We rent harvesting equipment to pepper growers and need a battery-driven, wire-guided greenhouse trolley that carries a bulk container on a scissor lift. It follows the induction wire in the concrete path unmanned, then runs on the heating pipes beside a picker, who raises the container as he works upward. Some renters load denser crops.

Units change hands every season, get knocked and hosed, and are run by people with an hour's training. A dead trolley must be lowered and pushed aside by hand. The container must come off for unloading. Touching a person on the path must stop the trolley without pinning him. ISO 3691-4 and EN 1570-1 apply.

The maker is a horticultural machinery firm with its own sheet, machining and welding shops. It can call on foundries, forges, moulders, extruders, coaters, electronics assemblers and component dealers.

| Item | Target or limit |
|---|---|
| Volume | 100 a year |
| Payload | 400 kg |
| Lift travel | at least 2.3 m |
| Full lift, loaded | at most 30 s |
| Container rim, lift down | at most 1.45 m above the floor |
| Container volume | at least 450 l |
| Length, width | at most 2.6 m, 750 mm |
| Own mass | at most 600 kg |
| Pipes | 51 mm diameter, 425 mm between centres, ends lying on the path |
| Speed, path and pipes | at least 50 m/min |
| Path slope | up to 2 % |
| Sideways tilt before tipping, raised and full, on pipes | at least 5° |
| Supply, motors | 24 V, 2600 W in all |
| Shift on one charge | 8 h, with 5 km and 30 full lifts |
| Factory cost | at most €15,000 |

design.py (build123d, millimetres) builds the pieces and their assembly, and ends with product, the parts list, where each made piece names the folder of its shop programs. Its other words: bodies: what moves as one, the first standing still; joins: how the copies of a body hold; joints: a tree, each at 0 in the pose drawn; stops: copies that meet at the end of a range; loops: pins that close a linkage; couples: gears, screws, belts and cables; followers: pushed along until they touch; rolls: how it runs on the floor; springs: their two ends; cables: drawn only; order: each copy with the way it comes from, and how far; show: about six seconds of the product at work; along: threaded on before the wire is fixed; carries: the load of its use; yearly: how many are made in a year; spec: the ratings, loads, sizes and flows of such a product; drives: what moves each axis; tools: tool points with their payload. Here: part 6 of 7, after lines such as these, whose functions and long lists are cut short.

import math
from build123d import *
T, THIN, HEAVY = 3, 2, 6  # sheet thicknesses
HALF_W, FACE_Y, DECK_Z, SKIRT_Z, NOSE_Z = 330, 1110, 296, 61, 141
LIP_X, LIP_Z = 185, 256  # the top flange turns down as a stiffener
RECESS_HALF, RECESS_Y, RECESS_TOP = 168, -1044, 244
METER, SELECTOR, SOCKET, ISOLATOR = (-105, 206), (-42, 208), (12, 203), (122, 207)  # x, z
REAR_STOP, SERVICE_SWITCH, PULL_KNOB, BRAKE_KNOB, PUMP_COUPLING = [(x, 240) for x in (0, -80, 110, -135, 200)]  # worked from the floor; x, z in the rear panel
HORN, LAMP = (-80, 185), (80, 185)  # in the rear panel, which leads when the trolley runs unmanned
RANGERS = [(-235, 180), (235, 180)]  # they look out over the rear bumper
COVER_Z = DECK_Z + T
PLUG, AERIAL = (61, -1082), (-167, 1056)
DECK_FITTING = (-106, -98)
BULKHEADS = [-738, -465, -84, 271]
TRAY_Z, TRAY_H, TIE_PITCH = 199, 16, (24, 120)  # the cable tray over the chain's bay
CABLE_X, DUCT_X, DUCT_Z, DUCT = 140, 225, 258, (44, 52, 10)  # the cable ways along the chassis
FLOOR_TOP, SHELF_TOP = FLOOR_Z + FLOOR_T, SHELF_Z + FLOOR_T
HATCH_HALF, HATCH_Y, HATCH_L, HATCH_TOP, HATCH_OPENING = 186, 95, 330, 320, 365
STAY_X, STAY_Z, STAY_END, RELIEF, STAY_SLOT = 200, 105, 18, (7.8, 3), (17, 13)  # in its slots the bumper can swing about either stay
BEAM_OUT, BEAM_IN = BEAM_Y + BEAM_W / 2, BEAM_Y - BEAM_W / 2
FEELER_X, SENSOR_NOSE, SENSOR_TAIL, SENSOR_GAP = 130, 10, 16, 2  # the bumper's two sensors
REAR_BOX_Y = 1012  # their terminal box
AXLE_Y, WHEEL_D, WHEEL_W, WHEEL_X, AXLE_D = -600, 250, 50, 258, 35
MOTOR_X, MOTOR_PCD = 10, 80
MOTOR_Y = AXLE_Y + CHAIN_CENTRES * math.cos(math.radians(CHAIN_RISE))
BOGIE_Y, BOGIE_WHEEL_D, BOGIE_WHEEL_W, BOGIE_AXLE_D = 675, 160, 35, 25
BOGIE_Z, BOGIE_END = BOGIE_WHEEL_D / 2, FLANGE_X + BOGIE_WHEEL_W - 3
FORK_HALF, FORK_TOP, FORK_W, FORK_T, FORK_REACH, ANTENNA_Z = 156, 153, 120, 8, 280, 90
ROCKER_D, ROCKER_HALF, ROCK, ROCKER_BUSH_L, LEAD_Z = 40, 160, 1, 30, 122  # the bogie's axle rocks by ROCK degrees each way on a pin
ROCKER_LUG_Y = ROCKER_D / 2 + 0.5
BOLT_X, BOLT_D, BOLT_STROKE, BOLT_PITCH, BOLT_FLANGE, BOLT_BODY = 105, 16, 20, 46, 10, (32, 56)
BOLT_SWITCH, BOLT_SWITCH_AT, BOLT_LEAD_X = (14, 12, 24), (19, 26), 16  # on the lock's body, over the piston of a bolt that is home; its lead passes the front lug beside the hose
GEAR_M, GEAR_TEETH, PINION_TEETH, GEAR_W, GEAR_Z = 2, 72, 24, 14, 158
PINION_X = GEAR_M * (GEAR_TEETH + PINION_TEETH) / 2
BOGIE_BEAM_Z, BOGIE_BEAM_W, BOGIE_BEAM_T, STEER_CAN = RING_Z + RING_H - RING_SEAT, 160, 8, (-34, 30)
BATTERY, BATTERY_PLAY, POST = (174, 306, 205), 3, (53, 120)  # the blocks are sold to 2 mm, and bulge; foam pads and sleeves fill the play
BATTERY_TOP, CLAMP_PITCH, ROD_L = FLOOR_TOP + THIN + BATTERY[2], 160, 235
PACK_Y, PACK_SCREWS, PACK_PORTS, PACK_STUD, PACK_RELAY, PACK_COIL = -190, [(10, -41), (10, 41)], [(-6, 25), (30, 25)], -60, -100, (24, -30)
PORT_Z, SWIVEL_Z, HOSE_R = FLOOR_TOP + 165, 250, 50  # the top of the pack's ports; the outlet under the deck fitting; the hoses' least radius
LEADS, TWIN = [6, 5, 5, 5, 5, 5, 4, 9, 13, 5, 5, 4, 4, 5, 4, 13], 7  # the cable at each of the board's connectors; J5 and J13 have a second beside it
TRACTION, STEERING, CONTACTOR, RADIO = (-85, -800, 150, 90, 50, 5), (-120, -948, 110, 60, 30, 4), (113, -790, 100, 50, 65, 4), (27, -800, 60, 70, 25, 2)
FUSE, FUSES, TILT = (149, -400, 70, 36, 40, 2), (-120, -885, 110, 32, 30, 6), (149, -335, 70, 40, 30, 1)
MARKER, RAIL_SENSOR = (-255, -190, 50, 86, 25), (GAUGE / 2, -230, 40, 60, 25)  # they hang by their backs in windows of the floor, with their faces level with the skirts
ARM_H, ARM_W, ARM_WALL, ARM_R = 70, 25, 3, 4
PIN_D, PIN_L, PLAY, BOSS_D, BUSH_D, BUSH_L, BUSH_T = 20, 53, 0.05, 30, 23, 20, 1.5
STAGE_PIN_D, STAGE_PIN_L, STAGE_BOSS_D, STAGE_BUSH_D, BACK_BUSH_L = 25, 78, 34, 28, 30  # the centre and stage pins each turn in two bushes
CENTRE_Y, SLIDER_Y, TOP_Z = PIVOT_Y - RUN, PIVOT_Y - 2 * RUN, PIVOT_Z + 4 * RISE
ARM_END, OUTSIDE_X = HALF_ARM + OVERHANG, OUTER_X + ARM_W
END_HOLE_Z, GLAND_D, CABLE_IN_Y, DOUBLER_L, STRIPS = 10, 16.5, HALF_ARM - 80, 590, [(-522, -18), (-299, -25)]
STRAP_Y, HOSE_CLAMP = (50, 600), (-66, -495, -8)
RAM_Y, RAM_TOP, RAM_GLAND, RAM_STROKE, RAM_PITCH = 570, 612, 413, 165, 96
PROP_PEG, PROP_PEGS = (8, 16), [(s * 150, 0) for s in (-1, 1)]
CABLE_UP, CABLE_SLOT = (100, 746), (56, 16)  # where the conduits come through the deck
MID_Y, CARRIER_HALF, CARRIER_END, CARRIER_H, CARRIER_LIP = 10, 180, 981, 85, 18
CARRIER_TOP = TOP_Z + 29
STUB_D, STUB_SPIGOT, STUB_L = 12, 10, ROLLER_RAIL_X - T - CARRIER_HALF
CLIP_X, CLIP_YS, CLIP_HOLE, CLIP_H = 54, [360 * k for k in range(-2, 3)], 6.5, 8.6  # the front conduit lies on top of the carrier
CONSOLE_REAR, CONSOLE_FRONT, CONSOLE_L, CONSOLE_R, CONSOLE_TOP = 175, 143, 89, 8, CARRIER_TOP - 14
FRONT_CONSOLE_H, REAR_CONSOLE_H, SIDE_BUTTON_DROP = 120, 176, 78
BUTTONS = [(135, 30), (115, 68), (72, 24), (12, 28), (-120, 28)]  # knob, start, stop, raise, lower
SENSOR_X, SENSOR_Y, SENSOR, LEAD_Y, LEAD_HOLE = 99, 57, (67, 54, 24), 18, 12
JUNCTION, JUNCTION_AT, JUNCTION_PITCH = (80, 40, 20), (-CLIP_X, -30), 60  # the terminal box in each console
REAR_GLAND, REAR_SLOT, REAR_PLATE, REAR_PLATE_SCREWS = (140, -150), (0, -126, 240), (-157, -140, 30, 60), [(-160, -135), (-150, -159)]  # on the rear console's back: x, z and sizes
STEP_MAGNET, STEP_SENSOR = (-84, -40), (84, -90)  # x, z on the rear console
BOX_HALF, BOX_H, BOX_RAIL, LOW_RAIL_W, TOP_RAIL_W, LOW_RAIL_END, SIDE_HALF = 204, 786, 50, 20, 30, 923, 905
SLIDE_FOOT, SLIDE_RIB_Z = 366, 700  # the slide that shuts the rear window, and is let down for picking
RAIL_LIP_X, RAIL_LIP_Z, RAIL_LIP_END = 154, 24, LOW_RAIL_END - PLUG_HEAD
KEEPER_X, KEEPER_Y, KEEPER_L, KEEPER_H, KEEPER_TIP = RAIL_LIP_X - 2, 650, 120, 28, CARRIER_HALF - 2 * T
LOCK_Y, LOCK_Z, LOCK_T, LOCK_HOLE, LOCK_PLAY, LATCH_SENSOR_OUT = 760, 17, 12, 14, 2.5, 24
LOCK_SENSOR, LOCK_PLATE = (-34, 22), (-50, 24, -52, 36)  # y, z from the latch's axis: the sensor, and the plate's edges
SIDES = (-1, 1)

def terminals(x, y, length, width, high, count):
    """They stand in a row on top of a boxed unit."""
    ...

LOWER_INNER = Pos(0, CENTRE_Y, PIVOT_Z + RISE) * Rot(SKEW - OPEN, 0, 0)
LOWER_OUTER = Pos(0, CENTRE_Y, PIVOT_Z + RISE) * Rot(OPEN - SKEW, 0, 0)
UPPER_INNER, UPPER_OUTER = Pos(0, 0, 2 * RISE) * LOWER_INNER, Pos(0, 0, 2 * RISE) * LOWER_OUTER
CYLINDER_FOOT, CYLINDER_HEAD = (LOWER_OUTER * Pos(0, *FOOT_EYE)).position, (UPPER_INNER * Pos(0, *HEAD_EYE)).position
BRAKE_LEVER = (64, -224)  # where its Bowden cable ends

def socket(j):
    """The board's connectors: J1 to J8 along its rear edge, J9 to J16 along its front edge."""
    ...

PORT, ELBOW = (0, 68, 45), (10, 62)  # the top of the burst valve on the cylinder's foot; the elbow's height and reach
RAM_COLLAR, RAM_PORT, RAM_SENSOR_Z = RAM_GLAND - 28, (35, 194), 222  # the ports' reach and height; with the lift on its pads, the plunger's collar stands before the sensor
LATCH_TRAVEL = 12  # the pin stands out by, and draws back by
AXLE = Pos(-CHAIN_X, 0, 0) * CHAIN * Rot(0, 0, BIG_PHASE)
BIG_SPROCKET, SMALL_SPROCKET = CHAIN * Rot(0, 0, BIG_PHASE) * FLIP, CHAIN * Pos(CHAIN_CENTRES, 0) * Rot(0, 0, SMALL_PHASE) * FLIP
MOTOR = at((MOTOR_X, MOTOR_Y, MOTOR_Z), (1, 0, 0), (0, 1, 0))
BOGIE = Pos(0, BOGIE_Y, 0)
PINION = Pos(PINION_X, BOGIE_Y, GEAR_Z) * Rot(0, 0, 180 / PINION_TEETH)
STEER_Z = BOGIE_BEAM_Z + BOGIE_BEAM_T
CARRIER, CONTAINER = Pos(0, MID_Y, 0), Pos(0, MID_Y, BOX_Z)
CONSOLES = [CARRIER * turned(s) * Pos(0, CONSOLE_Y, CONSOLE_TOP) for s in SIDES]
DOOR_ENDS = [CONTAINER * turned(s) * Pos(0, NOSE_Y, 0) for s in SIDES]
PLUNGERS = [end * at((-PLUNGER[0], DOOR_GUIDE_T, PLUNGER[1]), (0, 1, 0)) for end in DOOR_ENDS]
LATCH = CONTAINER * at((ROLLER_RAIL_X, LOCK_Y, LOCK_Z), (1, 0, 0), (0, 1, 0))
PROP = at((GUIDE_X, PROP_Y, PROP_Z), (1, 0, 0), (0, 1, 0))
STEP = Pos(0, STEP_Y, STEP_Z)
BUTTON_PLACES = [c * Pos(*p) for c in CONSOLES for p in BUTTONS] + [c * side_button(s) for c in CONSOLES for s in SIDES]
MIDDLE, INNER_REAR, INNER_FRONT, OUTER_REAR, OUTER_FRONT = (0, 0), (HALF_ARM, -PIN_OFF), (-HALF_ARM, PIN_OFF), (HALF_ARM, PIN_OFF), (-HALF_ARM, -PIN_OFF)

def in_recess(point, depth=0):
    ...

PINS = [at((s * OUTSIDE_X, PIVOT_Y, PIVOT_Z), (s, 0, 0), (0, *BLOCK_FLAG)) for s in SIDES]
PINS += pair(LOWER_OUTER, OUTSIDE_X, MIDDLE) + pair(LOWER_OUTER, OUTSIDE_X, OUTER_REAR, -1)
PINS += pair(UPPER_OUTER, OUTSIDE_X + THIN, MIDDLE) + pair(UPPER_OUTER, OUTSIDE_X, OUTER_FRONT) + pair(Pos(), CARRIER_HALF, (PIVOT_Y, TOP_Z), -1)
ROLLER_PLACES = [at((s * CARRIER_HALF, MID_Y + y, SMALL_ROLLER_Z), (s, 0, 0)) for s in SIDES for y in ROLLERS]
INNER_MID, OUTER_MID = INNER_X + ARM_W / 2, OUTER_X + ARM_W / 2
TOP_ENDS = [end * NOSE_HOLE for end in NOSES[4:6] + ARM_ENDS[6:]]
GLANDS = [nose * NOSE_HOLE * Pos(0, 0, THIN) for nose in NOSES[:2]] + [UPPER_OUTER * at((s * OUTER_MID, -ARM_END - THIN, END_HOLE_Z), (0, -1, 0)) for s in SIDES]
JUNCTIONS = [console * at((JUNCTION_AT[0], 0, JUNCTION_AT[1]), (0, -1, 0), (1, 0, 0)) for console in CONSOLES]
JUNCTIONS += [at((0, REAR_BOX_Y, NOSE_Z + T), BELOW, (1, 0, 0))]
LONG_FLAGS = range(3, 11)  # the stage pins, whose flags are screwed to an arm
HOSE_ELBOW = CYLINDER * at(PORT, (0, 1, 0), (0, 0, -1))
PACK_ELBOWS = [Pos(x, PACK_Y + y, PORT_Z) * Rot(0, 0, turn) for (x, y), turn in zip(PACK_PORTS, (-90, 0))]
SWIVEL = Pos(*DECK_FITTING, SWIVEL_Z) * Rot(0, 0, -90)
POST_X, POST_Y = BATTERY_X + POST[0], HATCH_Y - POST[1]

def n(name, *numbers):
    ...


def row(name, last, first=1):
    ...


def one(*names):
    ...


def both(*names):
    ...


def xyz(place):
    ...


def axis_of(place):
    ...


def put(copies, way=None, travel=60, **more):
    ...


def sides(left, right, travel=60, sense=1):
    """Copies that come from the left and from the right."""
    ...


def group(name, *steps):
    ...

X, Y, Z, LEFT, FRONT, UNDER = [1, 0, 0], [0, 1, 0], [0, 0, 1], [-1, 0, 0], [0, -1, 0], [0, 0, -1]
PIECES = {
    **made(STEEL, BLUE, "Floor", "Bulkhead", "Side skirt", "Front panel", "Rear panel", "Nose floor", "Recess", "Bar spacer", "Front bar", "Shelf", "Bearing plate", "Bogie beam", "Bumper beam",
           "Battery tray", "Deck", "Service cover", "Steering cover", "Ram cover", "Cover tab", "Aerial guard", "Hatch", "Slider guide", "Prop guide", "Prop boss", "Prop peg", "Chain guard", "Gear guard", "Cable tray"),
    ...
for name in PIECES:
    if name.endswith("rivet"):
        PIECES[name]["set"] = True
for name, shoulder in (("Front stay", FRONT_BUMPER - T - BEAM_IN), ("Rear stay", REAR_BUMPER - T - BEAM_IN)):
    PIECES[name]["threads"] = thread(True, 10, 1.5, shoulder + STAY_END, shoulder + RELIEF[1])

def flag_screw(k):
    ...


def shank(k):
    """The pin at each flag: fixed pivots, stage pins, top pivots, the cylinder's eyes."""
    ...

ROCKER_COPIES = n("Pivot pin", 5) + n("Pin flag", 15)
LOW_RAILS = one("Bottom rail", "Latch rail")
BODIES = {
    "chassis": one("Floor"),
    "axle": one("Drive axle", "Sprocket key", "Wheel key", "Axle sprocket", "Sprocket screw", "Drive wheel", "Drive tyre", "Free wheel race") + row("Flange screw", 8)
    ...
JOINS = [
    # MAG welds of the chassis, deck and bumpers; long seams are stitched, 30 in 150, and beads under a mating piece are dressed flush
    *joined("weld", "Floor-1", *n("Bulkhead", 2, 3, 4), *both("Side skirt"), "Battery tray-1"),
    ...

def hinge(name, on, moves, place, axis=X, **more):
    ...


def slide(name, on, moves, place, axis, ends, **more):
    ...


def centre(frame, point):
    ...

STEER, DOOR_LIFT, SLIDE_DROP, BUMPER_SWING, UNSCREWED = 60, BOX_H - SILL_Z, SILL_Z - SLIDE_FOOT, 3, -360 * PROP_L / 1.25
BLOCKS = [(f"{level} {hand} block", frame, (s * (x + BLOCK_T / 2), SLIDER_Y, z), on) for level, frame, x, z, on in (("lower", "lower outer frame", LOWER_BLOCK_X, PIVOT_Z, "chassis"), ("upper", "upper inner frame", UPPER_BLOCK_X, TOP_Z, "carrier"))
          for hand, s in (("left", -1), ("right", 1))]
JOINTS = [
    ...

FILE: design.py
    *[slide(block, on, block, place, Y, [-19, 722]) for block, _, place, on in BLOCKS],
    slide("ram", "chassis", "ram", (0, RAM_Y, RAM_GLAND), Z, [-RAM_STROKE, 0]),
    hinge("footboard", "carrier", "footboard", STEP, range=[-90, 0], holds_by=["Wave washer-1", "Footboard-1"]),
    {"name": "prop", "type": "screw", "on": "chassis", "moves": "prop", "at": xyz(PROP), "axis": LEFT, "pitch": 1.25, "range": [UNSCREWED, 0], "comes_out": True},
    slide("prop bar", "chassis", "prop bar", PROP, X, [0, PROP_PEG[1] + 2], comes_out=True, after={"prop": UNSCREWED}, holds_by=["Prop bolt-1", "Prop bar-1"]),
    *[hinge(f"carrier roller {k}", "carrier", f"carrier roller {k}", place * Pos(0, 0, STUB_L / 2)) for k, place in enumerate(ROLLER_PLACES, 1)],
    slide("latch", "carrier", "latch", LATCH, X, [0, LATCH_TRAVEL]),
    slide("container", "carrier", "container", CONTAINER, FRONT, [0, RAIL_LIP_END + KEEPER_Y + KEEPER_L / 2], comes_out=True, after={"latch": LATCH_TRAVEL}, holds_by=["Latch pin-1", "Latch striker-1"]),
    slide("plunger", "container", "plunger", PLUNGERS[0], FRONT, [0, 5]),
    slide("door", "container", "door", DOOR_ENDS[0], Z, [0, DOOR_LIFT], comes_out=True, after={"plunger": 5}, holds_by=["Plunger pin-1", "Door-1"]),
    slide("rear plunger", "container", "rear plunger", PLUNGERS[1], Y, [0, 5]),
    slide("rear slide", "container", "rear slide", DOOR_ENDS[1], Z, [SLIDE_DROP, BOX_H - SLIDE_FOOT], comes_out=True, after={"rear plunger": 5}, holds_by=["Plunger pin-2", "Rear slide-1"]),
]
LOOPS = [
    {"between": ["upper inner frame", "upper outer frame"], "at": centre(UPPER_OUTER, MIDDLE), "axis": X},
    {"between": ["rod", "upper inner frame"], "at": xyz(CYLINDER_HEAD), "axis": X},
    *[{"between": [frame, block], "at": xyz(place), "axis": X} for block, frame, place, _ in BLOCKS],
]


def pinned(*numbers):
    """Each pin is welded to its flag, pushed in and screwed."""
    steps = []
    for k in numbers:
        way, long = axis_of(PINS[k - 1]) if k <= len(PINS) else LEFT, (STAGE_PIN_L if k in LONG_FLAGS else PIN_L) + 3
        path = [[long * v for v in way]] if k <= len(PINS) else [[-82.5, 0, 0], [0, 0, 76], [-200, 0, 0]] if k == len(PINS) + 1 else [[-82.5, 0, 0]]
        steps += [group(f"pin {k}", put(shank(k)), put(n("Pin flag", k), way, 10)), put([f"@pin {k}"], path=path), put(flag_screw(k), way, 35 if k in LONG_FLAGS else 15)]
    return steps


def clinched(sheet, nuts, side, way, travel):
    """A sheet gets its nuts under the press before it is welded in."""
    return [group(sheet.lower(), put([sheet]), put(nuts, side, 10)), put([f"@{sheet.lower()}"], way, travel)]


def rail_roller(k, way):
    return [group(f"roller {k}", put(n("Roller hub", k)), put(n("Roller web", k), way, 40), put(n("Roller rim", k), way, 100), put(n("Roller flange", k), way, 40), put(row("Flange screw", 4 * k, 4 * k - 3), way, 30)),
            put([f"@roller {k}"], way, 160)]


def bogie_roller_steps(k, way):
    rings = lambda j: n("Inner ring", j) + n("Outer ring", j)
    return [group(f"bogie roller {k}", put(n("Bogie roller", k)), put(rings(2 * k - 1), [-v for v in way], 20), put(n("Bearing spacer", k), way, 110), put(rings(2 * k), way, 20),
                  put(n("Bogie wheel", k), way, 40), put(row("Wheel screw", 4 * k, 4 * k - 3), way, 50)),
            put(n("Bogie spacer", k), way, 130), put([f"@bogie roller {k}"], way, 120), put(n("End washer", k), way, 10), put(n("Lock washer", k + 2), way, 10), put(n("End screw", k + 2), way, 25)]


def console_switches(end):
    """The heads go in from outside; the contact blocks through the front console's window, or the rear one's open foot."""
    first, sense = 5 * end, 2 * end - 1
    steps = [put(n("Speed knob", end + 1) + n("Green button", 2 * end + 1, 2 * end + 2) + n("Stop button", end + 1) + n("Black button", end + 1), Z, 20)]
    for k in (0, 1, 4, 2, 3):
        way = [[0, 0, -30], [-0.5 * BUTTONS[k][0], 0, 0], [0, 0, -170]] if end else [[0, 0, -30], [0.5 * BUTTONS[k][0], 0, 0], [0, -120, 0]]
        steps.append(put(n("Contact block", first + k + 1), path=way))
    for k in (10 + 2 * end, 11 + 2 * end):
        out = axis_of(BUTTON_PLACES[k])
        steps += [put(n("Black button", k - 7), out, 20), put(n("Contact block", k + 1), path=[[-55 * v for v in out], *([[-50 * out[0], 0, 0], [0, 0, -200]] if end else [[0, -120, 0]])])]
    return steps + [put(n("Terminal box", end + 1), path=[[0, 0, -35], [30, 0, 0], [0, 0, -170]] if end else [[0, -5, -30], [0, -120, 0]]), put(n("Box screw", 2 * end + 1, 2 * end + 2), [0, -sense, 0], 15)]


def container_end(k, frame, way):
    return [group(f"end {k}", put(one(frame)), put(n("End cap", k), Z, 20), put(n("Handle", k), way, 100), put(n("Nut strip", 2 * k - 1, 2 * k), [-v for v in way], 20),
                  put(n("Handle plug", 2 * k - 1, 2 * k), [-v for v in way], 20), put(n("Left gusset", k) + n("Right gusset", k), [-v for v in way], 100),
                  *sides(n("Gusset rivet", 4 * k - 3, 4 * k - 2), n("Gusset rivet", 4 * k - 1, 4 * k), 20)), put([f"@end {k}"], way, 200)]


def container_gate(k, sheet, way):
    """The door or the rear slide, with its guides and its plunger."""
    return [group(sheet.lower(), put(one(sheet)), put(n("Door rib", k), way, 20)), put(n("Door guide", k) + n("Latch guide", k), way, 20), put(row("Door guide screw", 12 * k, 12 * k - 11), way, 30),
            put([f"@{sheet.lower()}"], Z, 750), put(n("Plunger body", k) + n("Plunger pin", k), way, 25)]


def bushed(first, last):
    """Both bushes of each seat, the plain one first."""
    return [step for name, travel in (("Back bush", 55), ("Stage bush", 25)) for step in sides(n(name, first, last - 1), n(name, first + 1, last), travel)]


def across(frame, way):
    return xyz((frame * Pos(*way)).position - frame.position)


KEY_WAY, MOTOR_KEY_WAY = across(AXLE, X), across(SMALL_SPROCKET, X)
ORDER = [
    # the chassis is welded and coated
    put(one("Floor")), put(n("Bulkhead", 2, 3, 4) + one("Battery tray"), Z, 100), put(both("Bearing plate"), FRONT), put(n("Bulkhead", 1), FRONT), put(one("Shelf"), FRONT), put(one("Cable tray"), FRONT, 290),
    *clinched("Side skirt-1", n("Deck nut", 5, 6), UNDER, Z, 250), *clinched("Side skirt-2", n("Deck nut", 7, 8), UNDER, Z, 250), put(one("Bogie beam"), UNDER, 220), put(one("Saddle"), Z, 60), put(both("Nose floor"), UNDER, 100),
    *clinched("Recess-1", row("Socket nut", 4), Y, FRONT, 100), *clinched("Front panel-1", n("Deck nut", 1, 3), UNDER, FRONT, 80), *clinched("Rear panel-1", n("Deck nut", 2, 4), UNDER, Y, 80),
    put(both("Bumper beam"), UNDER, 100), put(both("Bar spacer"), FRONT, 20), put(one("Front bar"), FRONT, 20),
    put(one("Bar strip"), Z, 35), put(both("Bar strip screw"), Y, 10), put(row("Duct grommet", 8), FRONT, 15), *sides(n("Beam plug", 1, 2), n("Beam plug", 3, 4), 20),
    # running gear, from below
    group("drive axle", put(one("Drive axle")), put(one("Sprocket key"), KEY_WAY, 20), put(one("Axle sprocket"), X, 300), put(n("Sprocket screw", 1), KEY_WAY, 20),
          *sides(*[n("Bearing housing", k) + n("Bearing seat", k) + n("Bearing insert", k) for k in (1, 2)], 220), *sides(n("Axle spacer", 1), n("Axle spacer", 2), 180),
          put(both("Roller key") + one("Wheel key"), KEY_WAY, 20), *rail_roller(1, LEFT), *rail_roller(2, X),
          *sides(one("Drive wheel", "Drive tyre"), one("Free wheel", "Free tyre", "Free wheel race")), *sides(n("Wheel washer", 1), n("Wheel washer", 2), 10),
          *sides(n("Lock washer", 1), n("Lock washer", 2), 10), *sides(n("End screw", 1), n("End screw", 2), 25)),
    put(["@drive axle"], UNDER, 220), *sides(n("Bearing bolt", 1, 2), n("Bearing bolt", 3, 4), 35, -1),
    group("drive motor", put(one("Motor bracket")), put(one("Drive motor", "Drive shaft"), LEFT, 70), put(row("Motor screw", 4), X, 20), put(one("Motor sprocket"), X, 40), put(n("Sprocket screw", 2), MOTOR_KEY_WAY, 20)),
    put(["@drive motor"], path=[[66, 0, 0], [0, 0, 260]]), put(row("Bracket screw", 4), UNDER, 30), put(row("Bracket washer", 4), Z, 20), put(row("Bracket nut", 4), Z, 20), put(one("Chain"), in_place="threaded"),
    put(one("Chain guard"), UNDER, 70), put(row("Chain guard screw", 4), UNDER, 15),
    group("steering motor", put(one("Steering motor", "Steering shaft")), put(one("Steering pinion"), UNDER, 40), put(one("Pinion screw"), across(PINION, X), 22)),
    put(["@steering motor"], Z, 160), put(row("Steering screw", 3), Z, 65),
    put(one("Slewing outer ring", "Slewing inner ring"), UNDER, 140), put(row("Ring screw", 8), UNDER, 20), put(one("Steering gear"), UNDER, 130), put(row("Gear screw", 8), UNDER, 130),
    put(both("Gear guard"), UNDER, 170), put(n("Gear guard screw", 1, 2), FRONT, 15), put(n("Gear guard screw", 3, 4), Y, 15),
    group("bogie", put(one("Bogie fork")), put(both("Rocker lug"), UNDER, 90), put(n("Lug bushing", 1), Y, 15), put(n("Lug bushing", 2, 3), FRONT, 15), put(one("Guidance antenna"), UNDER, 20), put(both("Antenna screw"), Z, 20),
          group("rocker", put(one("Bogie axle")), put(one("Rocker bush"), Y, 40), *bogie_roller_steps(1, LEFT), *bogie_roller_steps(2, X)), put(["@rocker"], UNDER, 50),
          group("rocker pin", put(ROCKER_COPIES[:1]), put(ROCKER_COPIES[1:], Y, 10)), put(["@rocker pin"], Y, PIN_L + 3), put(one("Rocker screw"), Y, 15),
          put(one("Rocker lock", "Lock bolt"), FRONT, 30), put(both("Lock screw"), FRONT, 60)),
    put(["@bogie"], UNDER, 120), put(row("Fork screw", 4), UNDER, 120),
    # supply and electrics, from above
    *[step for k, name in enumerate(("Marker reader", "Rail sensor"), 1) for step in (
        group(name.lower(), put(one(name)), put(n("Sensor bridge", k), Z, 30), put(n("Unit screw", 17 + 2 * k, 18 + 2 * k), Z, 15)), put([f"@{name.lower()}"], UNDER, 40))], put(row("Unit screw", 18, 15), UNDER, 15),
    put(one("Power pack"), Z, 240), put(both("Pack screw"), UNDER, 25), put(both("Pack elbow"), Z, 15),
    put(one("Main fuse", "Fuse block", "Tilt switch", "Traction driver", "Steering driver", "Main contactor", "Radio"), Z, 240), put(row("Unit screw", 14), Z, 240),
    put(one("Board case"), Z, 200), put(row("Standoff", 6), Z, 15), put(one("Control board"), Z, 200), put(row("Board screw", 6), Z, 10), put(one("Case lid"), Z, 160), put(row("Case screw", 4), Z, 15),
    put(one("Battery meter", "Selector", "Charging socket"), FRONT, 100), put(row("Socket screw", 4) + both("Meter screw") + one("Recess screw"), FRONT, 15), put(n("Contact block", 15), path=[[0, 20, 0], [0, 0, 130]]),
    put(one("Isolator"), path=[[0, 30, 0], [0, 0, 130]]), put(both("Isolator screw"), FRONT, 15),
    put(one("Isolator key"), FRONT, 70, turn={"at": xyz(in_recess(ISOLATOR)), "axis": FRONT, "angle": 90}),
    put(n("Stop button", 3) + one("Service switch", "Pump coupling", "Horn", "Warning lamp") + both("Ranger"), Y, 60), put(both("Signal nut"), path=[[0, -55, 0], [0, 0, 140]]),
    put(one("Lowering guide", "Lowering knob"), Y, 60), put(one("Brake guide", "Brake knob"), Y, 60),
    put(n("Contact block", 16, 17), path=[[0, -50, 0], [0, 0, 100]]), *[put(n("Ranger nut", k), path=[[0, -55, 0], [-90 * s, 0, 0], [0, 0, 140]]) for k, s in enumerate(SIDES, 1)],
    put(one("Lowering nut", "Brake nut"), path=[[0, -55, 0], [0, 0, 100]]), put(one("Coupling nut"), path=[[0, -55, 0], [-55, 0, 0], [0, 0, 100]]), put(n("Terminal box", 3), Z, 160), put(n("Box screw", 5, 6), UNDER, 15),
    # caps, bumpers and deck
    put(row("Corner cap", 4), Z, 170), put(row("Cap screw", 8), UNDER, 20), put(both("Bumper sensor"), Y, 60), put(both("Sensor nut"), FRONT, 15),
    group("front bumper", put(one("Front bumper")), put(one("Front rim"), Z, 20), put(both("Front stay"), Y, 20)), put(["@front bumper"], FRONT, 140),
    group("rear bumper", put(one("Rear bumper")), put(one("Rear rim"), Z, 20), put(both("Rear stay"), FRONT, 20), put(both("Bumper spring"), FRONT, 140)), put(["@rear bumper"], Y, 140),
    put(n("Stay washer", 1, 2), Y, 20), put(n("Stay nut", 1, 2), Y, 20), put(one("Bumper bar"), FRONT, 25), put(n("Stay nut", 3, 4), FRONT, 20),
    group("deck", put(one("Deck")), put(one("Cover tab"), UNDER, 20), put(one("Aerial guard"), Z, 20),
          put(one("Deck plug", "Aerial", "Deck fitting"), Z, 40), put(one("Aerial nut", "Fitting nut"), UNDER, 40), put(one("Swivel elbow"), UNDER, 20)),
    put(["@deck"], Z, 130), put(both("Deck grommet"), Z, 15), put(one("Ram cover", "Steering cover"), Z, 10), put(n("Deck screw", 2, 4, 5, 6, 7, 8), Z, 15),
    put(one("Ram barrel", "Ram plunger"), Z, 130), put(one("Ram cap"), Z, 25), put(n("Ram hose end", 1), FRONT, 15), put(n("Ram hose end", 2), X, 15), put(one("Ram sensor", "Lock hose end"), LEFT, 15),
    put(both("Ram bolt"), Z, 35), put(both("Pivot block"), Z, 20), put(row("Block screw", 4), Z, 40), put(both("Ram nut") + row("Block nut", 4), UNDER, 20),
    # the batteries go in through their hatch
    put(row("Battery pad", 6), Z, 240), put(both("Battery rod"), Z, 250), put(both("Rod sleeve"), Z, 240), put(both("Battery"), Z, 240), put(one("Battery clamp"), Z, 30), put(both("Battery nut"), Z, 20), put(row("Terminal cover", 4), Z, 30), put(one("Hatch"), Z, 20),
    # the frames are welded, coated and bushed, then stacked
    group("lower inner frame", put(one("Brace tube")), *sides(n("Lower inner arm", 1), n("Lower inner arm", 2)), put(one("Cross tube", "Front cross tube"), X, 260), *sides(n("Bush boss", 1), n("Bush boss", 2), 55),
          put(both("Arm nose"), across(LOWER_INNER, FRONT), 20), put(n("Arm nose", 3, 4), across(LOWER_INNER, Y), 20), put(both("Conduit gland"), axis_of(GLANDS[0]), 10),
          put(both("Slot grommet"), across(LOWER_INNER, UNDER), 10), *sides(n("Bush", 1), n("Bush", 2), 25), *bushed(1, 4)),
    put(["@lower inner frame"], Z, 300), *pinned(1, 2),
    group("lower outer frame", put(one("Foot plate")), put(both("Foot lug"), across(LOWER_OUTER, Z), 40), put(one("Heel plate"), across(LOWER_OUTER, UNDER), 20), *sides(n("Lower outer arm", 1), n("Lower outer arm", 2)),
          put(one("Lower slide axle"), X, 380), *sides(n("Stage boss", 1, 3) + n("Rub strip", 1, 3) + n("Arm patch", 1, 3), n("Stage boss", 2, 4) + n("Rub strip", 2, 4) + n("Arm patch", 2, 4), 30), put(one("Hose clamp"), across(LOWER_OUTER, Z), 20),
          put(n("Arm end", 1, 2), across(LOWER_OUTER, FRONT), 10), put(n("Arm end", 3, 4), across(LOWER_OUTER, Y), 10)),
    put(["@lower outer frame"], path=[[0, -900, 0], [0, 0, 10], [0, -1000, 0]]), *pinned(3, 4),
    *sides(n("Lower slide block", 1), n("Lower slide block", 2), 20), group("prop guide", put(one("Prop guide")), put(one("Prop boss") + both("Prop peg"), X, 20), put(n("Prop lug", 2), Z, 20)),
    group("slider guide", put(one("Slider guide")), put(n("Prop lug", 1), Z, 20)), *sides(["@slider guide"], ["@prop guide"], 60), put(row("Guide screw", 4), Z, 20),
    put(one("Prop bar"), X, 20), put(one("Prop bolt"), X, 40),
    put(one("Cylinder barrel", "Cylinder rod"), Z, 300), *pinned(13), put(one("Hose elbow"), axis_of(HOSE_ELBOW), 15),
    group("upper inner frame", put(one("Torque tube")), put(both("Head lug"), across(UPPER_INNER, Z), 60), put(one("Ram bridge"), across(UPPER_INNER, Y), 20),
          *sides(n("Arm cheek", 1), n("Arm cheek", 2)), put(n("Upper inner arm", 1), LEFT), put(one("Rear cross tube"), X), put(n("Upper inner arm", 2), X),
          put(one("Upper slide axle"), X, 320), *sides(n("Bush boss", 3), n("Bush boss", 4), 55), put(one("Stop bridge"), across(UPPER_INNER, Z), 20), put(both("Arm strap"), across(UPPER_INNER, UNDER), 20),
          put(n("Arm strap", 3, 4), across(UPPER_INNER, Z), 20), *sides(n("Arm bead", 1), n("Arm bead", 2), 10),
          put(both("Top end"), across(UPPER_INNER, FRONT), 20), put(n("Arm nose", 5, 6), across(UPPER_INNER, Y), 20), *bushed(5, 8), put(row("Rest pad", 8, 5), across(UPPER_INNER, UNDER), 10)),
    put(["@upper inner frame"], Z, 200), *pinned(5, 6, 14),
    group("upper outer frame", put(one("Front tie")), *sides(n("Upper outer arm", 1), n("Upper outer arm", 2)), *sides(n("Stage boss", 5, 7) + n("Top boss", 1), n("Stage boss", 6, 8) + n("Top boss", 2), 40),
          *sides(n("Arm doubler", 1), n("Arm doubler", 2), 30), put(n("Arm end", 5, 6), across(UPPER_OUTER, FRONT), 10), put(n("Top end", 3, 4), across(UPPER_OUTER, Y), 10), *sides(n("Bush", 3), n("Bush", 4), 25),
          put(n("Conduit gland", 3, 4), across(UPPER_OUTER, FRONT), 10), put(both("Conduit bushing"), axis_of(TOP_ENDS[2]), 10), put(row("Rest pad", 4), across(UPPER_OUTER, UNDER), 10)),
    put(["@upper outer frame"], across(UPPER_OUTER, FRONT), 2000), *pinned(7, 8, 9, 10),
    *sides(n("Upper slide block", 1), n("Upper slide block", 2), 20),
    # carrier and consoles
    group("carrier", put(one("Carrier")), *sides(n("Pin boss", 1) + row("Rail rest", 4) + both("End bracket") + one("Hook"), n("Pin boss", 2) + row("Rail rest", 8, 5) + n("End bracket", 3, 4), 40),
          put(both("Locator") + row("Keeper", 4), Z, 20), put(row("Conduit clip", 5), Z, 15), *sides(n("Carrier strip", 1), n("Carrier strip", 2), 20), *sides(row("Strip screw", 4), row("Strip screw", 8, 5), 10),
          *sides(row("Roller stub", 4), row("Roller stub", 8, 5), 30), *sides(n("Flag nut", 1), n("Flag nut", 2), 10, -1)),
    put(["@carrier"], path=[[0, 180, 0], [0, 0, 300]]), *pinned(11, 12),
    *sides(row("Carrier roller", 4), row("Carrier roller", 8, 5), 30),
    group("right roller rail", put(n("Roller rail", 2)), put(one("Latch spacer"), X, 20), put(one("Latch plate"), X, 20)),
    *sides(n("Roller rail", 1), ["@right roller rail"], 30), *sides(row("Roller screw", 4), row("Roller screw", 8, 5), 15),
    group("front console", put(one("Front console shell")), put(row("Lid nut", 5), Y, 10), put(n("Console top", 1), Z, 20), put(one("Console floor"), UNDER, 20), put(one("Front console back"), Y, 20), put(one("Button guard"), Z, 20),
          put(one("Sensor guard"), UNDER, 20), put(one("Lead bushing"), UNDER, 20), put(one("Distance sensor"), FRONT, 70), put(both("Sensor screw"), UNDER, 12), *console_switches(0)),
    put(["@front console"], FRONT, 60), put(one("Console lid"), FRONT, 20), put(row("Lid screw", 5), FRONT, 12),

    group("rear console", put(one("Rear console shell")), put(n("Console top", 2), Z, 20), put(one("Rear console back"), FRONT, 20), put(both("Console rib"), UNDER, 80), put(both("Footboard lug"), Y, 20), *console_switches(1),
          put(one("Corner plate", "Lead gland"), FRONT, 15), put(both("Corner plate screw"), FRONT, 12),
          put(one("Footboard magnet", "Footboard sensor"), Y, 45), put(one("Magnet nut"), FRONT, 10), put(one("Footboard sensor nut"), FRONT, 36),
          put(one("Footboard"), path=[[0, 0, 5], [0, 60, 0]]), put(both("Wave washer"), Y, 30), put(one("Footboard pin"), X, 230), put(both("Clip"), Y, 20)),
    put(["@rear console"], Y, 60), *sides(n("Console screw", 1, 2, 5, 6), n("Console screw", 3, 4, 7, 8), 20),
    *[put(n("Console nut", k, k + 1, k + 4, k + 5), path=[[x, 0, 0], [0, 0, -100]]) for k, x in ((1, 50), (3, -50))],
    # the container is riveted aside, rolled on from the front and latched
    group("container", put(one("Container floor")), put(n("Container side", 1), LEFT), put(one("Side tie"), X), put(n("Container side", 2), X),
          *[group(f"rail {k}", put([rail]), put(n("Rail lip", k), way, 20)) for k, rail, way in zip((1, 2), LOW_RAILS, (X, LEFT))],
          group("rails", put(one("Sill tube")), *sides(["@rail 1"], ["@rail 2"], 40), put(one("Latch striker", "Latch flag"), X, 20), put(one("Sill plate"), FRONT, 10), put(row("Sill rivet", 4), FRONT, 15)),
          put(["@rails"], UNDER, 20), put(row("Floor rivet", 10), Z, 15),
          put(both("Top rail"), Z, 40), put(row("Rail rivet", 18), UNDER, 15),
          *sides(n("Tie rivet", 1, 2), n("Tie rivet", 3, 4), 15), put(both("Top rail plug"), FRONT, 20), put(n("Top rail plug", 3, 4), Y, 20),
          *container_end(1, "Front frame", FRONT), *container_end(2, "Rear frame", Y), *sides(row("Post rivet", 18), row("Post rivet", 36, 19), 15), put(row("Cap rivet", 4), Z, 15),
          put(both("Bottom rail plug"), FRONT, 20), put(n("Bottom rail plug", 3, 4), Y, 20), *container_gate(1, "Door", FRONT), *container_gate(2, "Rear slide", Y)),
    put(["@container"], FRONT, 2100), group("latch", put(one("Latch body", "Latch pin")), put(one("Latch nut"), LEFT, 45)), put(["@latch"], X, 30), put(one("Latch sensor"), X, 15),
    # the service cover slides in from the front, under the scissors
    put(one("Service cover"), FRONT, 1100), put(n("Deck screw", 1, 3) + one("Cover plug"), Z, 15),
]


def run(d, *corners, body="chassis", frame=Pos(), radius=0):
    """Points along straight lengths, with a bend at each corner of three diameters and a little more, or of the radius given."""
    points = [(frame * Pos(*corner)).position for corner in corners]
    ways = [(b - a).normalized() for a, b in zip(points, points[1:])]
    through = [(points[0], ways[0])]
    for corner, u, v in zip(points[1:], ways, ways[1:]):
        turn = math.radians(u.get_angle(v))
        lead = max((radius or 3.15 * d) * math.tan(turn / 2), d)
        through += [(corner - u * lead, u)] * ((corner - u * lead - through[-1][0]).length > 1) + [(corner + v * lead, v)]
    return [[body, xyz(point), xyz(way)] for point, way in through + [(points[-1], ways[-1])]]


def passing(body, place, way=Z):
    return [[body, xyz(place), across(place, way)]]


def cable(d, colour, *lengths):
    return {"d": d, "finish": f"{colour} rubber", "through": [point for length in lengths for point in length]}


def wire(d, colour, *corners, **more):
    return cable(d, colour, run(d, *corners, **more))


def rise(point, z):
    return [point, (*point[:2], z)]


def drop(point, z):
    return rise(point, z)[::-1]


def link(d, colour, start, end, z):
    return wire(d, colour, *rise(start, z), *drop(end, z))


def stud(boxed, k, side=0):
    """The top of a unit's terminal, or its side that faces along y."""
    x, y = terminals(*boxed)[k]
    return x, y + 5.5 * side, (SHELF_TOP if y < BULKHEADS[0] else FLOOR_TOP) + boxed[4] + (4 if side else 8)


def twin(j):
    """The second cable of a connector."""
    return socket(j)[0] - TWIN, *socket(j)[1:]


def outlet(elbow):
    return xyz(elbow * Pos(ELBOW[1], 0, ELBOW[0]))


def lane(start, z, y):
    """Up from a terminal, and back through the bulkheads' windows."""
    return [*rise(start, z), (start[0], y, z)]


def laid(first, last):
    """A power cable, let down onto the tray and taken up again behind it; the x at which it comes and lies."""
    front, rear = BULKHEADS[:2]
    return [(first, front - 12, POWER_Z), (first, front + 20, TRAY_Z + 4), *[(last, front + 100, TRAY_Z + 4)] * (last != first), (last, rear - 5, TRAY_Z + 4), (last, rear + 25, POWER_Z)]


def swung(j, x, y):
    """A sensor's lead, which crosses on the tray to a lane clear of the chain."""
    return [*lane(socket(j), SIGNAL_Z, AXLE_Y), (x, AXLE_Y + 70, SIGNAL_Z), (x, y, SIGNAL_Z)]


def duct(side, out, up, *stations):
    """Under a skirt's top flange, through the bulkheads' corners."""
    return [(side * (DUCT_X + out), y, DUCT_Z + up) for y in stations]


def to_duct(start, side, out, up, z):
    return [*rise(start, z), (side * (DUCT_X + out), start[1], z), *duct(side, out, up, -800)]


def to_bogie(side):
    """Behind the steering motor, and down through the slewing ring."""
    return [(5 * side, BEHIND_MOTOR, BEAM_LANE_Z), *drop((5 * side, BOGIE_Y, STEER_Z), BEAM_LANE_Z)]


def conduit(side, j):
    """From the board through both stages' arms to a console: the left one to the rear, the right one to the front.
    A loose loop behind the bogie beam pays out what the fixed pivot takes; at the top pivot it leaves the arm downward, and hangs in a bow under the carrier."""
    inner, outer, arm_z, d = side * INNER_MID, side * OUTER_MID, ARM_H / 2 - ARM_WALL - 8, 13
    low, top, end = LOWER_INNER.inverse() * GLANDS[side > 0], UPPER_OUTER.inverse() * TOP_ENDS[2 + (side > 0)], (JUNCTIONS[side < 0]).position
    along = lambda hole, z: (hole * Pos(0, 0, z)).position
    lane_x, edge, under = side * (DUCT_X + 9), side * (LIP_X + 17), CARRIER_TOP - T - 6.7
    over = CARRIER_TOP + CLIP_H  # up through one of the carrier's slots, along its clips, and down through another
    last = [(end.X, 840, under), (end.X, 808, under), (end.X, 772, over), (end.X, -872, over), (end.X, -935, end.Z), end] if side > 0 else [(end.X, end.Y - 15, end.Z), end]
    return cable(d, "black", run(d, *rise(socket(j), 215), (lane_x, socket(j)[1], 215), (lane_x, -850, 215), *duct(side, 9, -14, -780, 410), (edge, 480, DUCT_Z - 14), (edge, 550, 268), (edge, 775, 268),
                                 (edge, 830, SLACK_Z), (edge, SLACK_Y, SLACK_Z), (inner, SLACK_Y, SLACK_Z), (inner, 830, SLACK_Z)),
                 passing("chassis", Pos(inner, CABLE_UP[1] + 14, DECK_Z - 14), [0, -0.64, 0.77]),
                 passing("lower inner frame", LOWER_INNER * Pos(inner, CABLE_IN_Y - 4, -ARM_H / 2 + 2), [0, -0.8, 0.6]),
                 run(d, (inner, 660, -6), (inner, 600, -6), (inner, 300, -arm_z), (inner, -300, -arm_z), (inner, -700, along(low, -24).Z), along(low, -24), along(low, 18), body="lower inner frame", frame=LOWER_INNER),
                 passing("lower inner frame", LOWER_INNER * Pos(side * 124, -ARM_END - 66, -32), [0.25 * side, -0.45, 0.86]),
                 run(d, (outer, -ARM_END - 20, END_HOLE_Z), (outer, -700, END_HOLE_Z), (outer, -300, arm_z), (outer, 300, arm_z), (outer, 700, along(top, -19).Z), along(top, -19), along(top, 2), body="upper outer frame", frame=UPPER_OUTER),
                 passing("carrier", Pos(98, 920, TOP_Z - 22), [-0.94, 0, 0.34]) * (side > 0), run(d, *last, body="carrier"))


def console_leads(end):
    """Two or three cores from the terminal box to each contact block."""
    back, low = CONSOLES[end].inverse(), JUNCTION_AT[1] - JUNCTION[1] / 2
    start = lambda k: (JUNCTION_AT[0] + 9 * k - 32, 10, low)
    leads = [[*rise(start(k), low - z), *drop((*BUTTONS[j], -THIN - 36), low - z)] for k, j, z in ((1, 4, 12), (3, 3, 24), (4, 2, 20), (5, 1, 16), (6, 0, 12))]
    for k, j in ((0, 10 + 2 * end), (7, 11 + 2 * end)):
        block, ahead = ((back * BUTTON_PLACES[j] * Pos(0, 0, -THIN - z)).position for z in (36, 54))
        leads.append([*rise(start(k), -SIDE_BUTTON_DROP), ahead, block])
    if end:
        leads.append([*rise(start(2), STEP_SENSOR[1]), (STEP_SENSOR[0], 10, STEP_SENSOR[1]), (STEP_SENSOR[0], CONSOLE_L - 35, STEP_SENSOR[1])])
    else:
        leads.append([*rise(start(2), -100), (SENSOR_X, LEAD_Y, -100), (SENSOR_X, LEAD_Y, -FRONT_CONSOLE_H - 14), (SENSOR_X, SENSOR_Y - SENSOR[1] / 2, -FRONT_CONSOLE_H - 14)])
    return [wire(3.5, "grey", *lead, body="carrier", frame=CONSOLES[end]) for lead in leads]


def rear_lead(k, *corners, z=195):
    """From the terminal box on the rear nose floor."""
    return wire(4, "grey", *rise((10 * k - 25, REAR_BOX_Y, NOSE_Z + T + JUNCTION[2]), z), *corners)


POST_Z, POWER_Z, SIGNAL_Z = BATTERY_TOP + 12, 214, 202
STUDS = [(ISOLATOR[0] + s * 13, RECESS_Y + T + 63, ISOLATOR[1]) for s in SIDES]
MOTOR_BOX, CAN_TOP, FEELER_TAIL = MOTOR_X - 140, (PINION_X - 162, BOGIE_Y + STEER_CAN[0], STEER_Z + STEER_CAN[1] + 26), BEAM_OUT + SENSOR_TAIL - 6
LOOP_Y, OVER_BEAM, BEHIND_MOTOR, BEAM_LANE_Z, SLACK_Y, SLACK_Z = PACK_Y - 100, 272, 730, 228, 920, 220
LATCH_TAIL, BRAKE_END = (LATCH * Pos(*LOCK_SENSOR, 2 * LOCK_T + LATCH_SENSOR_OUT)).position, (MOTOR * Pos(22, *BRAKE_LEVER)).position
GLAND_AT = (CONSOLES[1] * Pos(REAR_GLAND[0], 0, REAR_GLAND[1])).position
# Rails
#   battery 24 V, 110 Ah: two 12 V blocks in series, strip fuse 125 A, isolator 150 A, 16 mm2
#   power 24 V, 125 A, behind the main contactor
#   each thin branch starts at the fuse block, which 16 mm2 links feed: the charging socket 30 A, from ahead of the isolator; control 7.5 A, from behind it; steering 15 A, from behind the contactor
#   control 24 V, 5 A, through the board's fuse (J13); logic 5 V, 0.5 A, from the board's regulator
#   stop chain 24 V, 3 A: the three stop buttons and relay K1, which both bumper sensors hold in series, or a start button while it is pressed; it feeds the brake, the main contactor and the lift's coils
# Loads and inputs
#   drive motor 26 A, 82 A peak: traction driver 90 A, 6 mm2; its set value, and the bumper sensors' signal without which it won't run bumper first, J11; brake 0.8 A, its hand release's switch and the encoder J1
#   steering motor 3.5 A, 8 A peak, and its encoder: steering driver 10 A, one cable of 2 x 1.5 and 4 x 0.25 mm2; its set value J10
#   pump motor 100 A: the pack's own contactor, 16 mm2; that contactor's coil 0.8 A, behind relays K2 and K3, which the folded footboard's sensor and the tilt switch hold, and the lowering valve 0.8 A J3
#   main contactor's coil 0.5 A J7; marker reader J2; rail sensor J4; tilt switch and the ram's sensor, which says that the lift is down, J5; radio J6, with coax to the aerial
#   rear terminal box J8: bumper sensors, rangers, the rocker lock's switch, horn and lamp 0.1 A, and the stop button and service switch that are worked from the floor; guidance antenna J14; selector J12; battery meter J15
#   rear console J9 with the footboard's sensor and the latch's, and front console J16 with the distance sensor: stop, start toward that end, speed, raise, lower, and the side buttons, which steer; in NW10 conduit through the arms
#   horn and lamp warn while the trolley drives unmanned or the lift sinks; while the container isn't latched, the lift doesn't rise and the trolley only creeps, by hand
#   once the ram's sensor says that the lift is off its pads, it rises further only while the rocker lock's switch is on
# Unmanned, it runs bumper first. Within 1.5 m of what the rangers see, or when one of them gives no signal, it creeps at 0.15 m/s. From that it stops, loaded, in 21 of the 36 mm
# that the tripped bumper has left: 0.05 s for relay and brake, and 13.5 mm of braking. A new press on either start button then backs it off the obstacle.
# Without power one pull knob lets off the brake, so that the trolley can be pushed, the other opens the lowering valve, and a hand pump at the coupling raises the lift.
# The flow control lets the carrier down at 0.06 m/s at the top and 0.14 m/s near the bottom, whatever its load.
CABLES = [
    wire(8, "red", (9 - POST_X, HATCH_Y + POST[1], POST_Z), (POST_X - 9, HATCH_Y + POST[1], POST_Z)),
    wire(8, "red", (POST_X, POST_Y - 9, POST_Z), (POST_X, -95, POST_Z), (POST_X, -140, 262), *drop(stud(FUSE, 1), 262)),
    wire(8, "red", *rise(stud(FUSE, 0), POWER_Z), *laid(113, 122)[::-1], (113, -900, POWER_Z), (STUDS[0][0], -945, STUDS[0][2]), STUDS[0]),
    wire(8, "red", STUDS[1], (STUDS[1][0], -900, STUDS[1][2]), *drop(stud(CONTACTOR, 2), STUDS[1][2])),
    link(8, "red", stud(CONTACTOR, 1), stud(TRACTION, 4), 245),
    wire(8, "red", *lane(stud(CONTACTOR, 0), POWER_Z, -735), (-42, -660, TRAY_Z + 10), (-42, -600, TRAY_Z + 4), (-42, -470, TRAY_Z + 4), (-42, -410, 228), (-42, -330, 228), (PACK_RELAY, -270, 228), (PACK_RELAY, PACK_Y - 24, 228)),
    wire(8, "black", *rise(stud(TRACTION, 3), POWER_Z), *laid(*[stud(TRACTION, 3)[0]] * 2), (stud(TRACTION, 3)[0], PACK_Y - 5, POWER_Z)),
    wire(8, "black", (PACK_STUD, PACK_Y + 5, POWER_Z), (PACK_STUD, -140, POWER_Z), (-POST_X, -140, POWER_Z), (-POST_X, -95, POST_Z), (-POST_X, POST_Y - 9, POST_Z)),
    *[wire(6, colour, *lane(start, SIGNAL_Z, MOTOR_Y + y), (MOTOR_BOX, MOTOR_Y + y, SIGNAL_Z)) for colour, start, y in (("black", stud(TRACTION, 1), -15), ("red", stud(TRACTION, 2), 0), ("grey", socket(1), 15))],
    # to the fuse block and on from it
    link(8, "red", stud(TRACTION, 4), stud(FUSES, 1), 232), link(4, "red", stud(FUSES, 0), stud(STEERING, 2), 165), link(4, "black", stud(TRACTION, 3), stud(STEERING, 1), 178),
    link(8, "red", stud(CONTACTOR, 2), stud(FUSES, 3), 262), link(4, "red", stud(FUSES, 2), socket(13), 185),
    wire(4, "black", *rise(twin(13), 165), (stud(TRACTION, 3)[0] - 12, -835, 165), stud(TRACTION, 3, -1)),
    wire(8, "red", (STUDS[0][0] - 5, -985, STUDS[0][2]), (70, -985, STUDS[0][2]), *drop(stud(FUSES, 5), 222)),
    wire(6, "red", (SOCKET[0] + 8, RECESS_Y + 25, SOCKET[1]), (SOCKET[0] + 8, -975, SOCKET[1]), *drop(stud(FUSES, 4), SOCKET[1])),
    wire(6, "black", (SOCKET[0] - 8, RECESS_Y + 25, SOCKET[1]), (SOCKET[0] - 8, -930, SOCKET[1]), (stud(TRACTION, 3)[0], -850, 180), stud(TRACTION, 3, -1)),
    # steering, sensors and set values
    wire(8, "grey", *to_duct(stud(STEERING, 0), -1, 9, 12, 238), *duct(-1, 9, 12, 635), (-DUCT_X - 9, 700, 228), (CAN_TOP[0], 700, 228), (CAN_TOP[0], 700, 280), *drop(CAN_TOP, 280)),
    wire(5, "grey", *lane(socket(2), SIGNAL_Z, -300), (-150, -300, SIGNAL_Z), (MARKER[0] + 17, -280, 140), *drop((MARKER[0] + 17, MARKER[1], SKIRT_Z + MARKER[4]), 140)),
    wire(5, "grey", *lane(socket(3), SIGNAL_Z, -290), (PACK_COIL[0], -262, 212), (PACK_COIL[0], PACK_Y + PACK_COIL[1] - 18, 212)),
    wire(5, "grey", *swung(4, 98, -300), (RAIL_SENSOR[0] + 16, -300, SIGNAL_Z), *drop((RAIL_SENSOR[0] + 16, RAIL_SENSOR[1], SKIRT_Z + RAIL_SENSOR[4]), SIGNAL_Z)),
    wire(5, "grey", *swung(5, 108, TILT[1]), *drop(stud(TILT, 0), SIGNAL_Z)),
    wire(4, "grey", *to_duct(twin(5), -1, -9, -16, 208), *duct(-1, -9, -16, 330), (-120, 520, RAM_SENSOR_Z), (-80, RAM_Y, RAM_SENSOR_Z), (-RAM_PORT[0], RAM_Y, RAM_SENSOR_Z)),
    link(5, "grey", socket(6), stud(RADIO, 1), 170), link(4, "grey", socket(7), stud(CONTACTOR, 3), 194),
    wire(5, "grey", *rise(socket(10), 175), (socket(10)[0] - 24, STEERING[1] + 4, 175), *drop(stud(STEERING, 3), 175)), link(5, "grey", socket(11), stud(TRACTION, 0), 188),
    *[wire(4, "grey", *rise(socket(j), z), (x, socket(j)[1] - 15, z), (x, y + 15, top), (x, y, top)) for j, (x, top), y, z in ((12, SELECTOR, RECESS_Y + T + 36, 196), (15, METER, RECESS_Y + 30, 180))],
    cable(5, "grey", run(5, *to_duct(socket(14), 1, -9, 12, 244), *duct(1, -9, 12, 620), (DUCT_X - 9, 680, BEAM_LANE_Z), (DUCT_X - 9, BEHIND_MOTOR, BEAM_LANE_Z), *to_bogie(1)),
          run(5, (0, 5, 145), (0, 5, LEAD_Z), (0, 175, LEAD_Z), (0, 175, ANTENNA_Z - 14), (0, FORK_REACH - 50, ANTENNA_Z - 14), body="bogie", frame=BOGIE)),
    wire(4, "black", *rise(stud(RADIO, 0), 232), (9 - DUCT_X, -830, 232), *duct(-1, -9, 12, -770, 960), (9 - DUCT_X, 1000, 240), *drop((*AERIAL, COVER_Z - 12), 240)),
    # the rear terminal box and its leads
    wire(9, "grey", *to_duct(socket(8), 1, 9, 12, 238), *duct(1, 9, 12, 860), (DUCT_X + 9, 950, 200), (110, REAR_BOX_Y, 155), (JUNCTION[0] / 2, REAR_BOX_Y, 155)),
    *[rear_lead(k, (s * FEELER_X, 975, 185), (s * FEELER_X, 975, 72), *drop((s * FEELER_X, FEELER_TAIL, STAY_Z - 9), 72), z=185) for k, s in zip((0, 5), SIDES)],
    *[rear_lead(k, (x, REAR_BOX_Y + 10, z), (x, FACE_Y - 55, z)) for k, (x, z) in zip((1, 4), RANGERS)],
    *[rear_lead(k, (x, REAR_BOX_Y + 30, z), (x, FACE_Y - T - 36, z), z=z) for k, (x, z) in ((2, SERVICE_SWITCH), (3, REAR_STOP))],
    *[wire(5, "grey", *rise((s * 34, REAR_BOX_Y + 14, NOSE_Z + T + JUNCTION[2]), z), (x, FACE_Y - 60, z), (x, FACE_Y - 30, z)) for s, (x, z) in zip(SIDES, (HORN, LAMP))],
    # from that box over the bogie beam and down through the slewing ring to the rocker lock's switch
    cable(3.5, "grey", run(3.5, (0, REAR_BOX_Y - JUNCTION[1] / 2, 155), (0, 965, 155), (0, 935, BEAM_LANE_Z), (0, 840, BEAM_LANE_Z), (0, 780, OVER_BEAM), (0, 735, OVER_BEAM), (0, 700, BEAM_LANE_Z),
                           *drop((0, BOGIE_Y - 6, STEER_Z), BEAM_LANE_Z)),
          run(3.5, (7, 0, 148), (7, 0, LEAD_Z), (27, -50, LEAD_Z), *[(BOLT_X - x, -ROCKER_LUG_Y - HEAVY - BOLT_SWITCH_AT[1], BOGIE_Z + BOLT_SWITCH_AT[0]) for x in (33, BOLT_SWITCH[0] / 2)], body="bogie", frame=BOGIE)),
    conduit(-1, 9), conduit(1, 16), *console_leads(0), *console_leads(1),
    wire(4, "grey", LATCH_TAIL, LATCH_TAIL + Vector(16, 0, 0), (LATCH_TAIL.X + 16, LATCH_TAIL.Y, TOP_Z - 48), (CARRIER_HALF + 6, LATCH_TAIL.Y, TOP_Z - 48), (CARRIER_HALF + 6, 870, TOP_Z - 48), (GLAND_AT.X, 950, GLAND_AT.Z),
         GLAND_AT + Vector(0, 24, 0), GLAND_AT + Vector(0, 24, 54), *drop(xyz(JUNCTIONS[1] * Pos(34, -JUNCTION[1] / 2, -16)), GLAND_AT.Z + 54), body="carrier"),
    # the Bowden cables from the pull knobs to the brake and to the lowering valve
    wire(5, "black", (BRAKE_KNOB[0], FACE_Y - 45, BRAKE_KNOB[1]), (BRAKE_KNOB[0], 1020, BRAKE_KNOB[1]), (-DUCT_X, 950, BRAKE_KNOB[1]), (-DUCT_X, 860, OVER_BEAM), (-DUCT_X, 560, OVER_BEAM), *duct(-1, 0, 0, 440, -180),
         (-DUCT_X, -300, BRAKE_END.Z + 10), (BRAKE_END.X, -330, BRAKE_END.Z), BRAKE_END, radius=40),
    wire(5, "black", (PULL_KNOB[0], FACE_Y - 45, PULL_KNOB[1]), (PULL_KNOB[0], 1020, PULL_KNOB[1]), (DUCT_X, 960, PULL_KNOB[1]), (DUCT_X, 860, OVER_BEAM), (DUCT_X, 560, OVER_BEAM), *duct(1, 0, 0, 440, -150),
         (195, PACK_Y + PACK_COIL[1], 244), (PACK_COIL[0] + 18, PACK_Y + PACK_COIL[1], 240), radius=40),
    # DN6 hoses from the valve block to the deck fitting, from there in a free loop to the lift cylinder, from the valve block to the starting ram, and from there to the hand pump's coupling
    wire(12, "black", outlet(PACK_ELBOWS[0]), (PACK_PORTS[0][0], LOOP_Y, PORT_Z + ELBOW[0]), (DECK_FITTING[0], LOOP_Y, SWIVEL_Z), xyz(SWIVEL * Pos(ELBOW[1], 0, 0)), radius=HOSE_R),
    cable(12, "black", passing("chassis", Pos(*DECK_FITTING, COVER_Z) * Pos(ELBOW[1], 0, ELBOW[0]), X),  # 720 to the clamp: its loop over the hatch pays out as the lift rises
          passing("chassis", Pos(38, -50, HATCH_TOP + 17), [0.05, 0.92, 0.39]), passing("chassis", Pos(-28, -11, HATCH_TOP + 40), [-0.87, -0.49, 0.05]),
          passing("lower outer frame", LOWER_OUTER * Pos(HOSE_CLAMP[0], -372, -18), [0, -0.74, 0.67]),
          run(12, *[(HOSE_CLAMP[0], HOSE_CLAMP[1] + y, HOSE_CLAMP[2]) for y in (17, -15)], body="lower outer frame", frame=LOWER_OUTER),
          passing("lower outer frame", LOWER_OUTER * Pos(-33, -552, 18), [0.74, 0, 0.67]), passing("barrel", HOSE_ELBOW * Pos(ELBOW[1], 0, ELBOW[0]), LEFT)),
    wire(12, "black", outlet(PACK_ELBOWS[1]), *duct(1, -9, -16, PACK_Y + PACK_PORTS[1][1], 330), (0, 420, RAM_PORT[1]), (0, RAM_Y - RAM_PORT[0], RAM_PORT[1]), radius=HOSE_R),
    wire(10, "black", (RAM_PORT[0], RAM_Y, RAM_PORT[1]), (100, RAM_Y, RAM_PORT[1]), (275, 520, OVER_BEAM), (275, 900, OVER_BEAM), (PUMP_COUPLING[0], 990, PUMP_COUPLING[1]), (PUMP_COUPLING[0], FACE_Y - 25, PUMP_COUPLING[1]), radius=HOSE_R),
    # the DN2 hose from the ram to the rocker lock
    cable(5, "black", run(5, (-RAM_PORT[0], RAM_Y, RAM_PORT[1]), *rise((-130, RAM_Y, RAM_PORT[1]), 268), (-130, 690, 268), (-130, BEHIND_MOTOR, BEAM_LANE_Z), *to_bogie(-1), radius=20),
          run(5, (0, -5, 148), (0, -5, LEAD_Z), (0, -55, LEAD_Z), (BOLT_X - 50, -135, BOGIE_Z), (BOLT_X, -135, BOGIE_Z), (BOLT_X, -ROCKER_LUG_Y - HEAVY - BOLT_BODY[1] - 10, BOGIE_Z), body="bogie", frame=BOGIE, radius=20)),
]

product = {
    "name": "Wire-guided greenhouse scissor lift trolley",
    "yearly": 100,
    "pieces": PIECES,
    "bodies": BODIES,
    "joins": JOINS,
    "joints": JOINTS,
    "loops": LOOPS,
    "couples": [
        {"follows": "drive motor", "drive": "travel", "between": ["Motor sprocket-1", "Axle sprocket-1"], "belt": "Chain-1"},
        {"follows": "steering motor", "drive": "steer", "ratio": -GEAR_TEETH / PINION_TEETH, "between": ["Steering pinion-1", "Steering gear-1"]},
    ],
    "followers": [{"joint": "ram", "between": ["Ram cap-1", "Ram bridge-1"], "toward": 1}],  # the oil keeps it against the bridge until its stroke ends
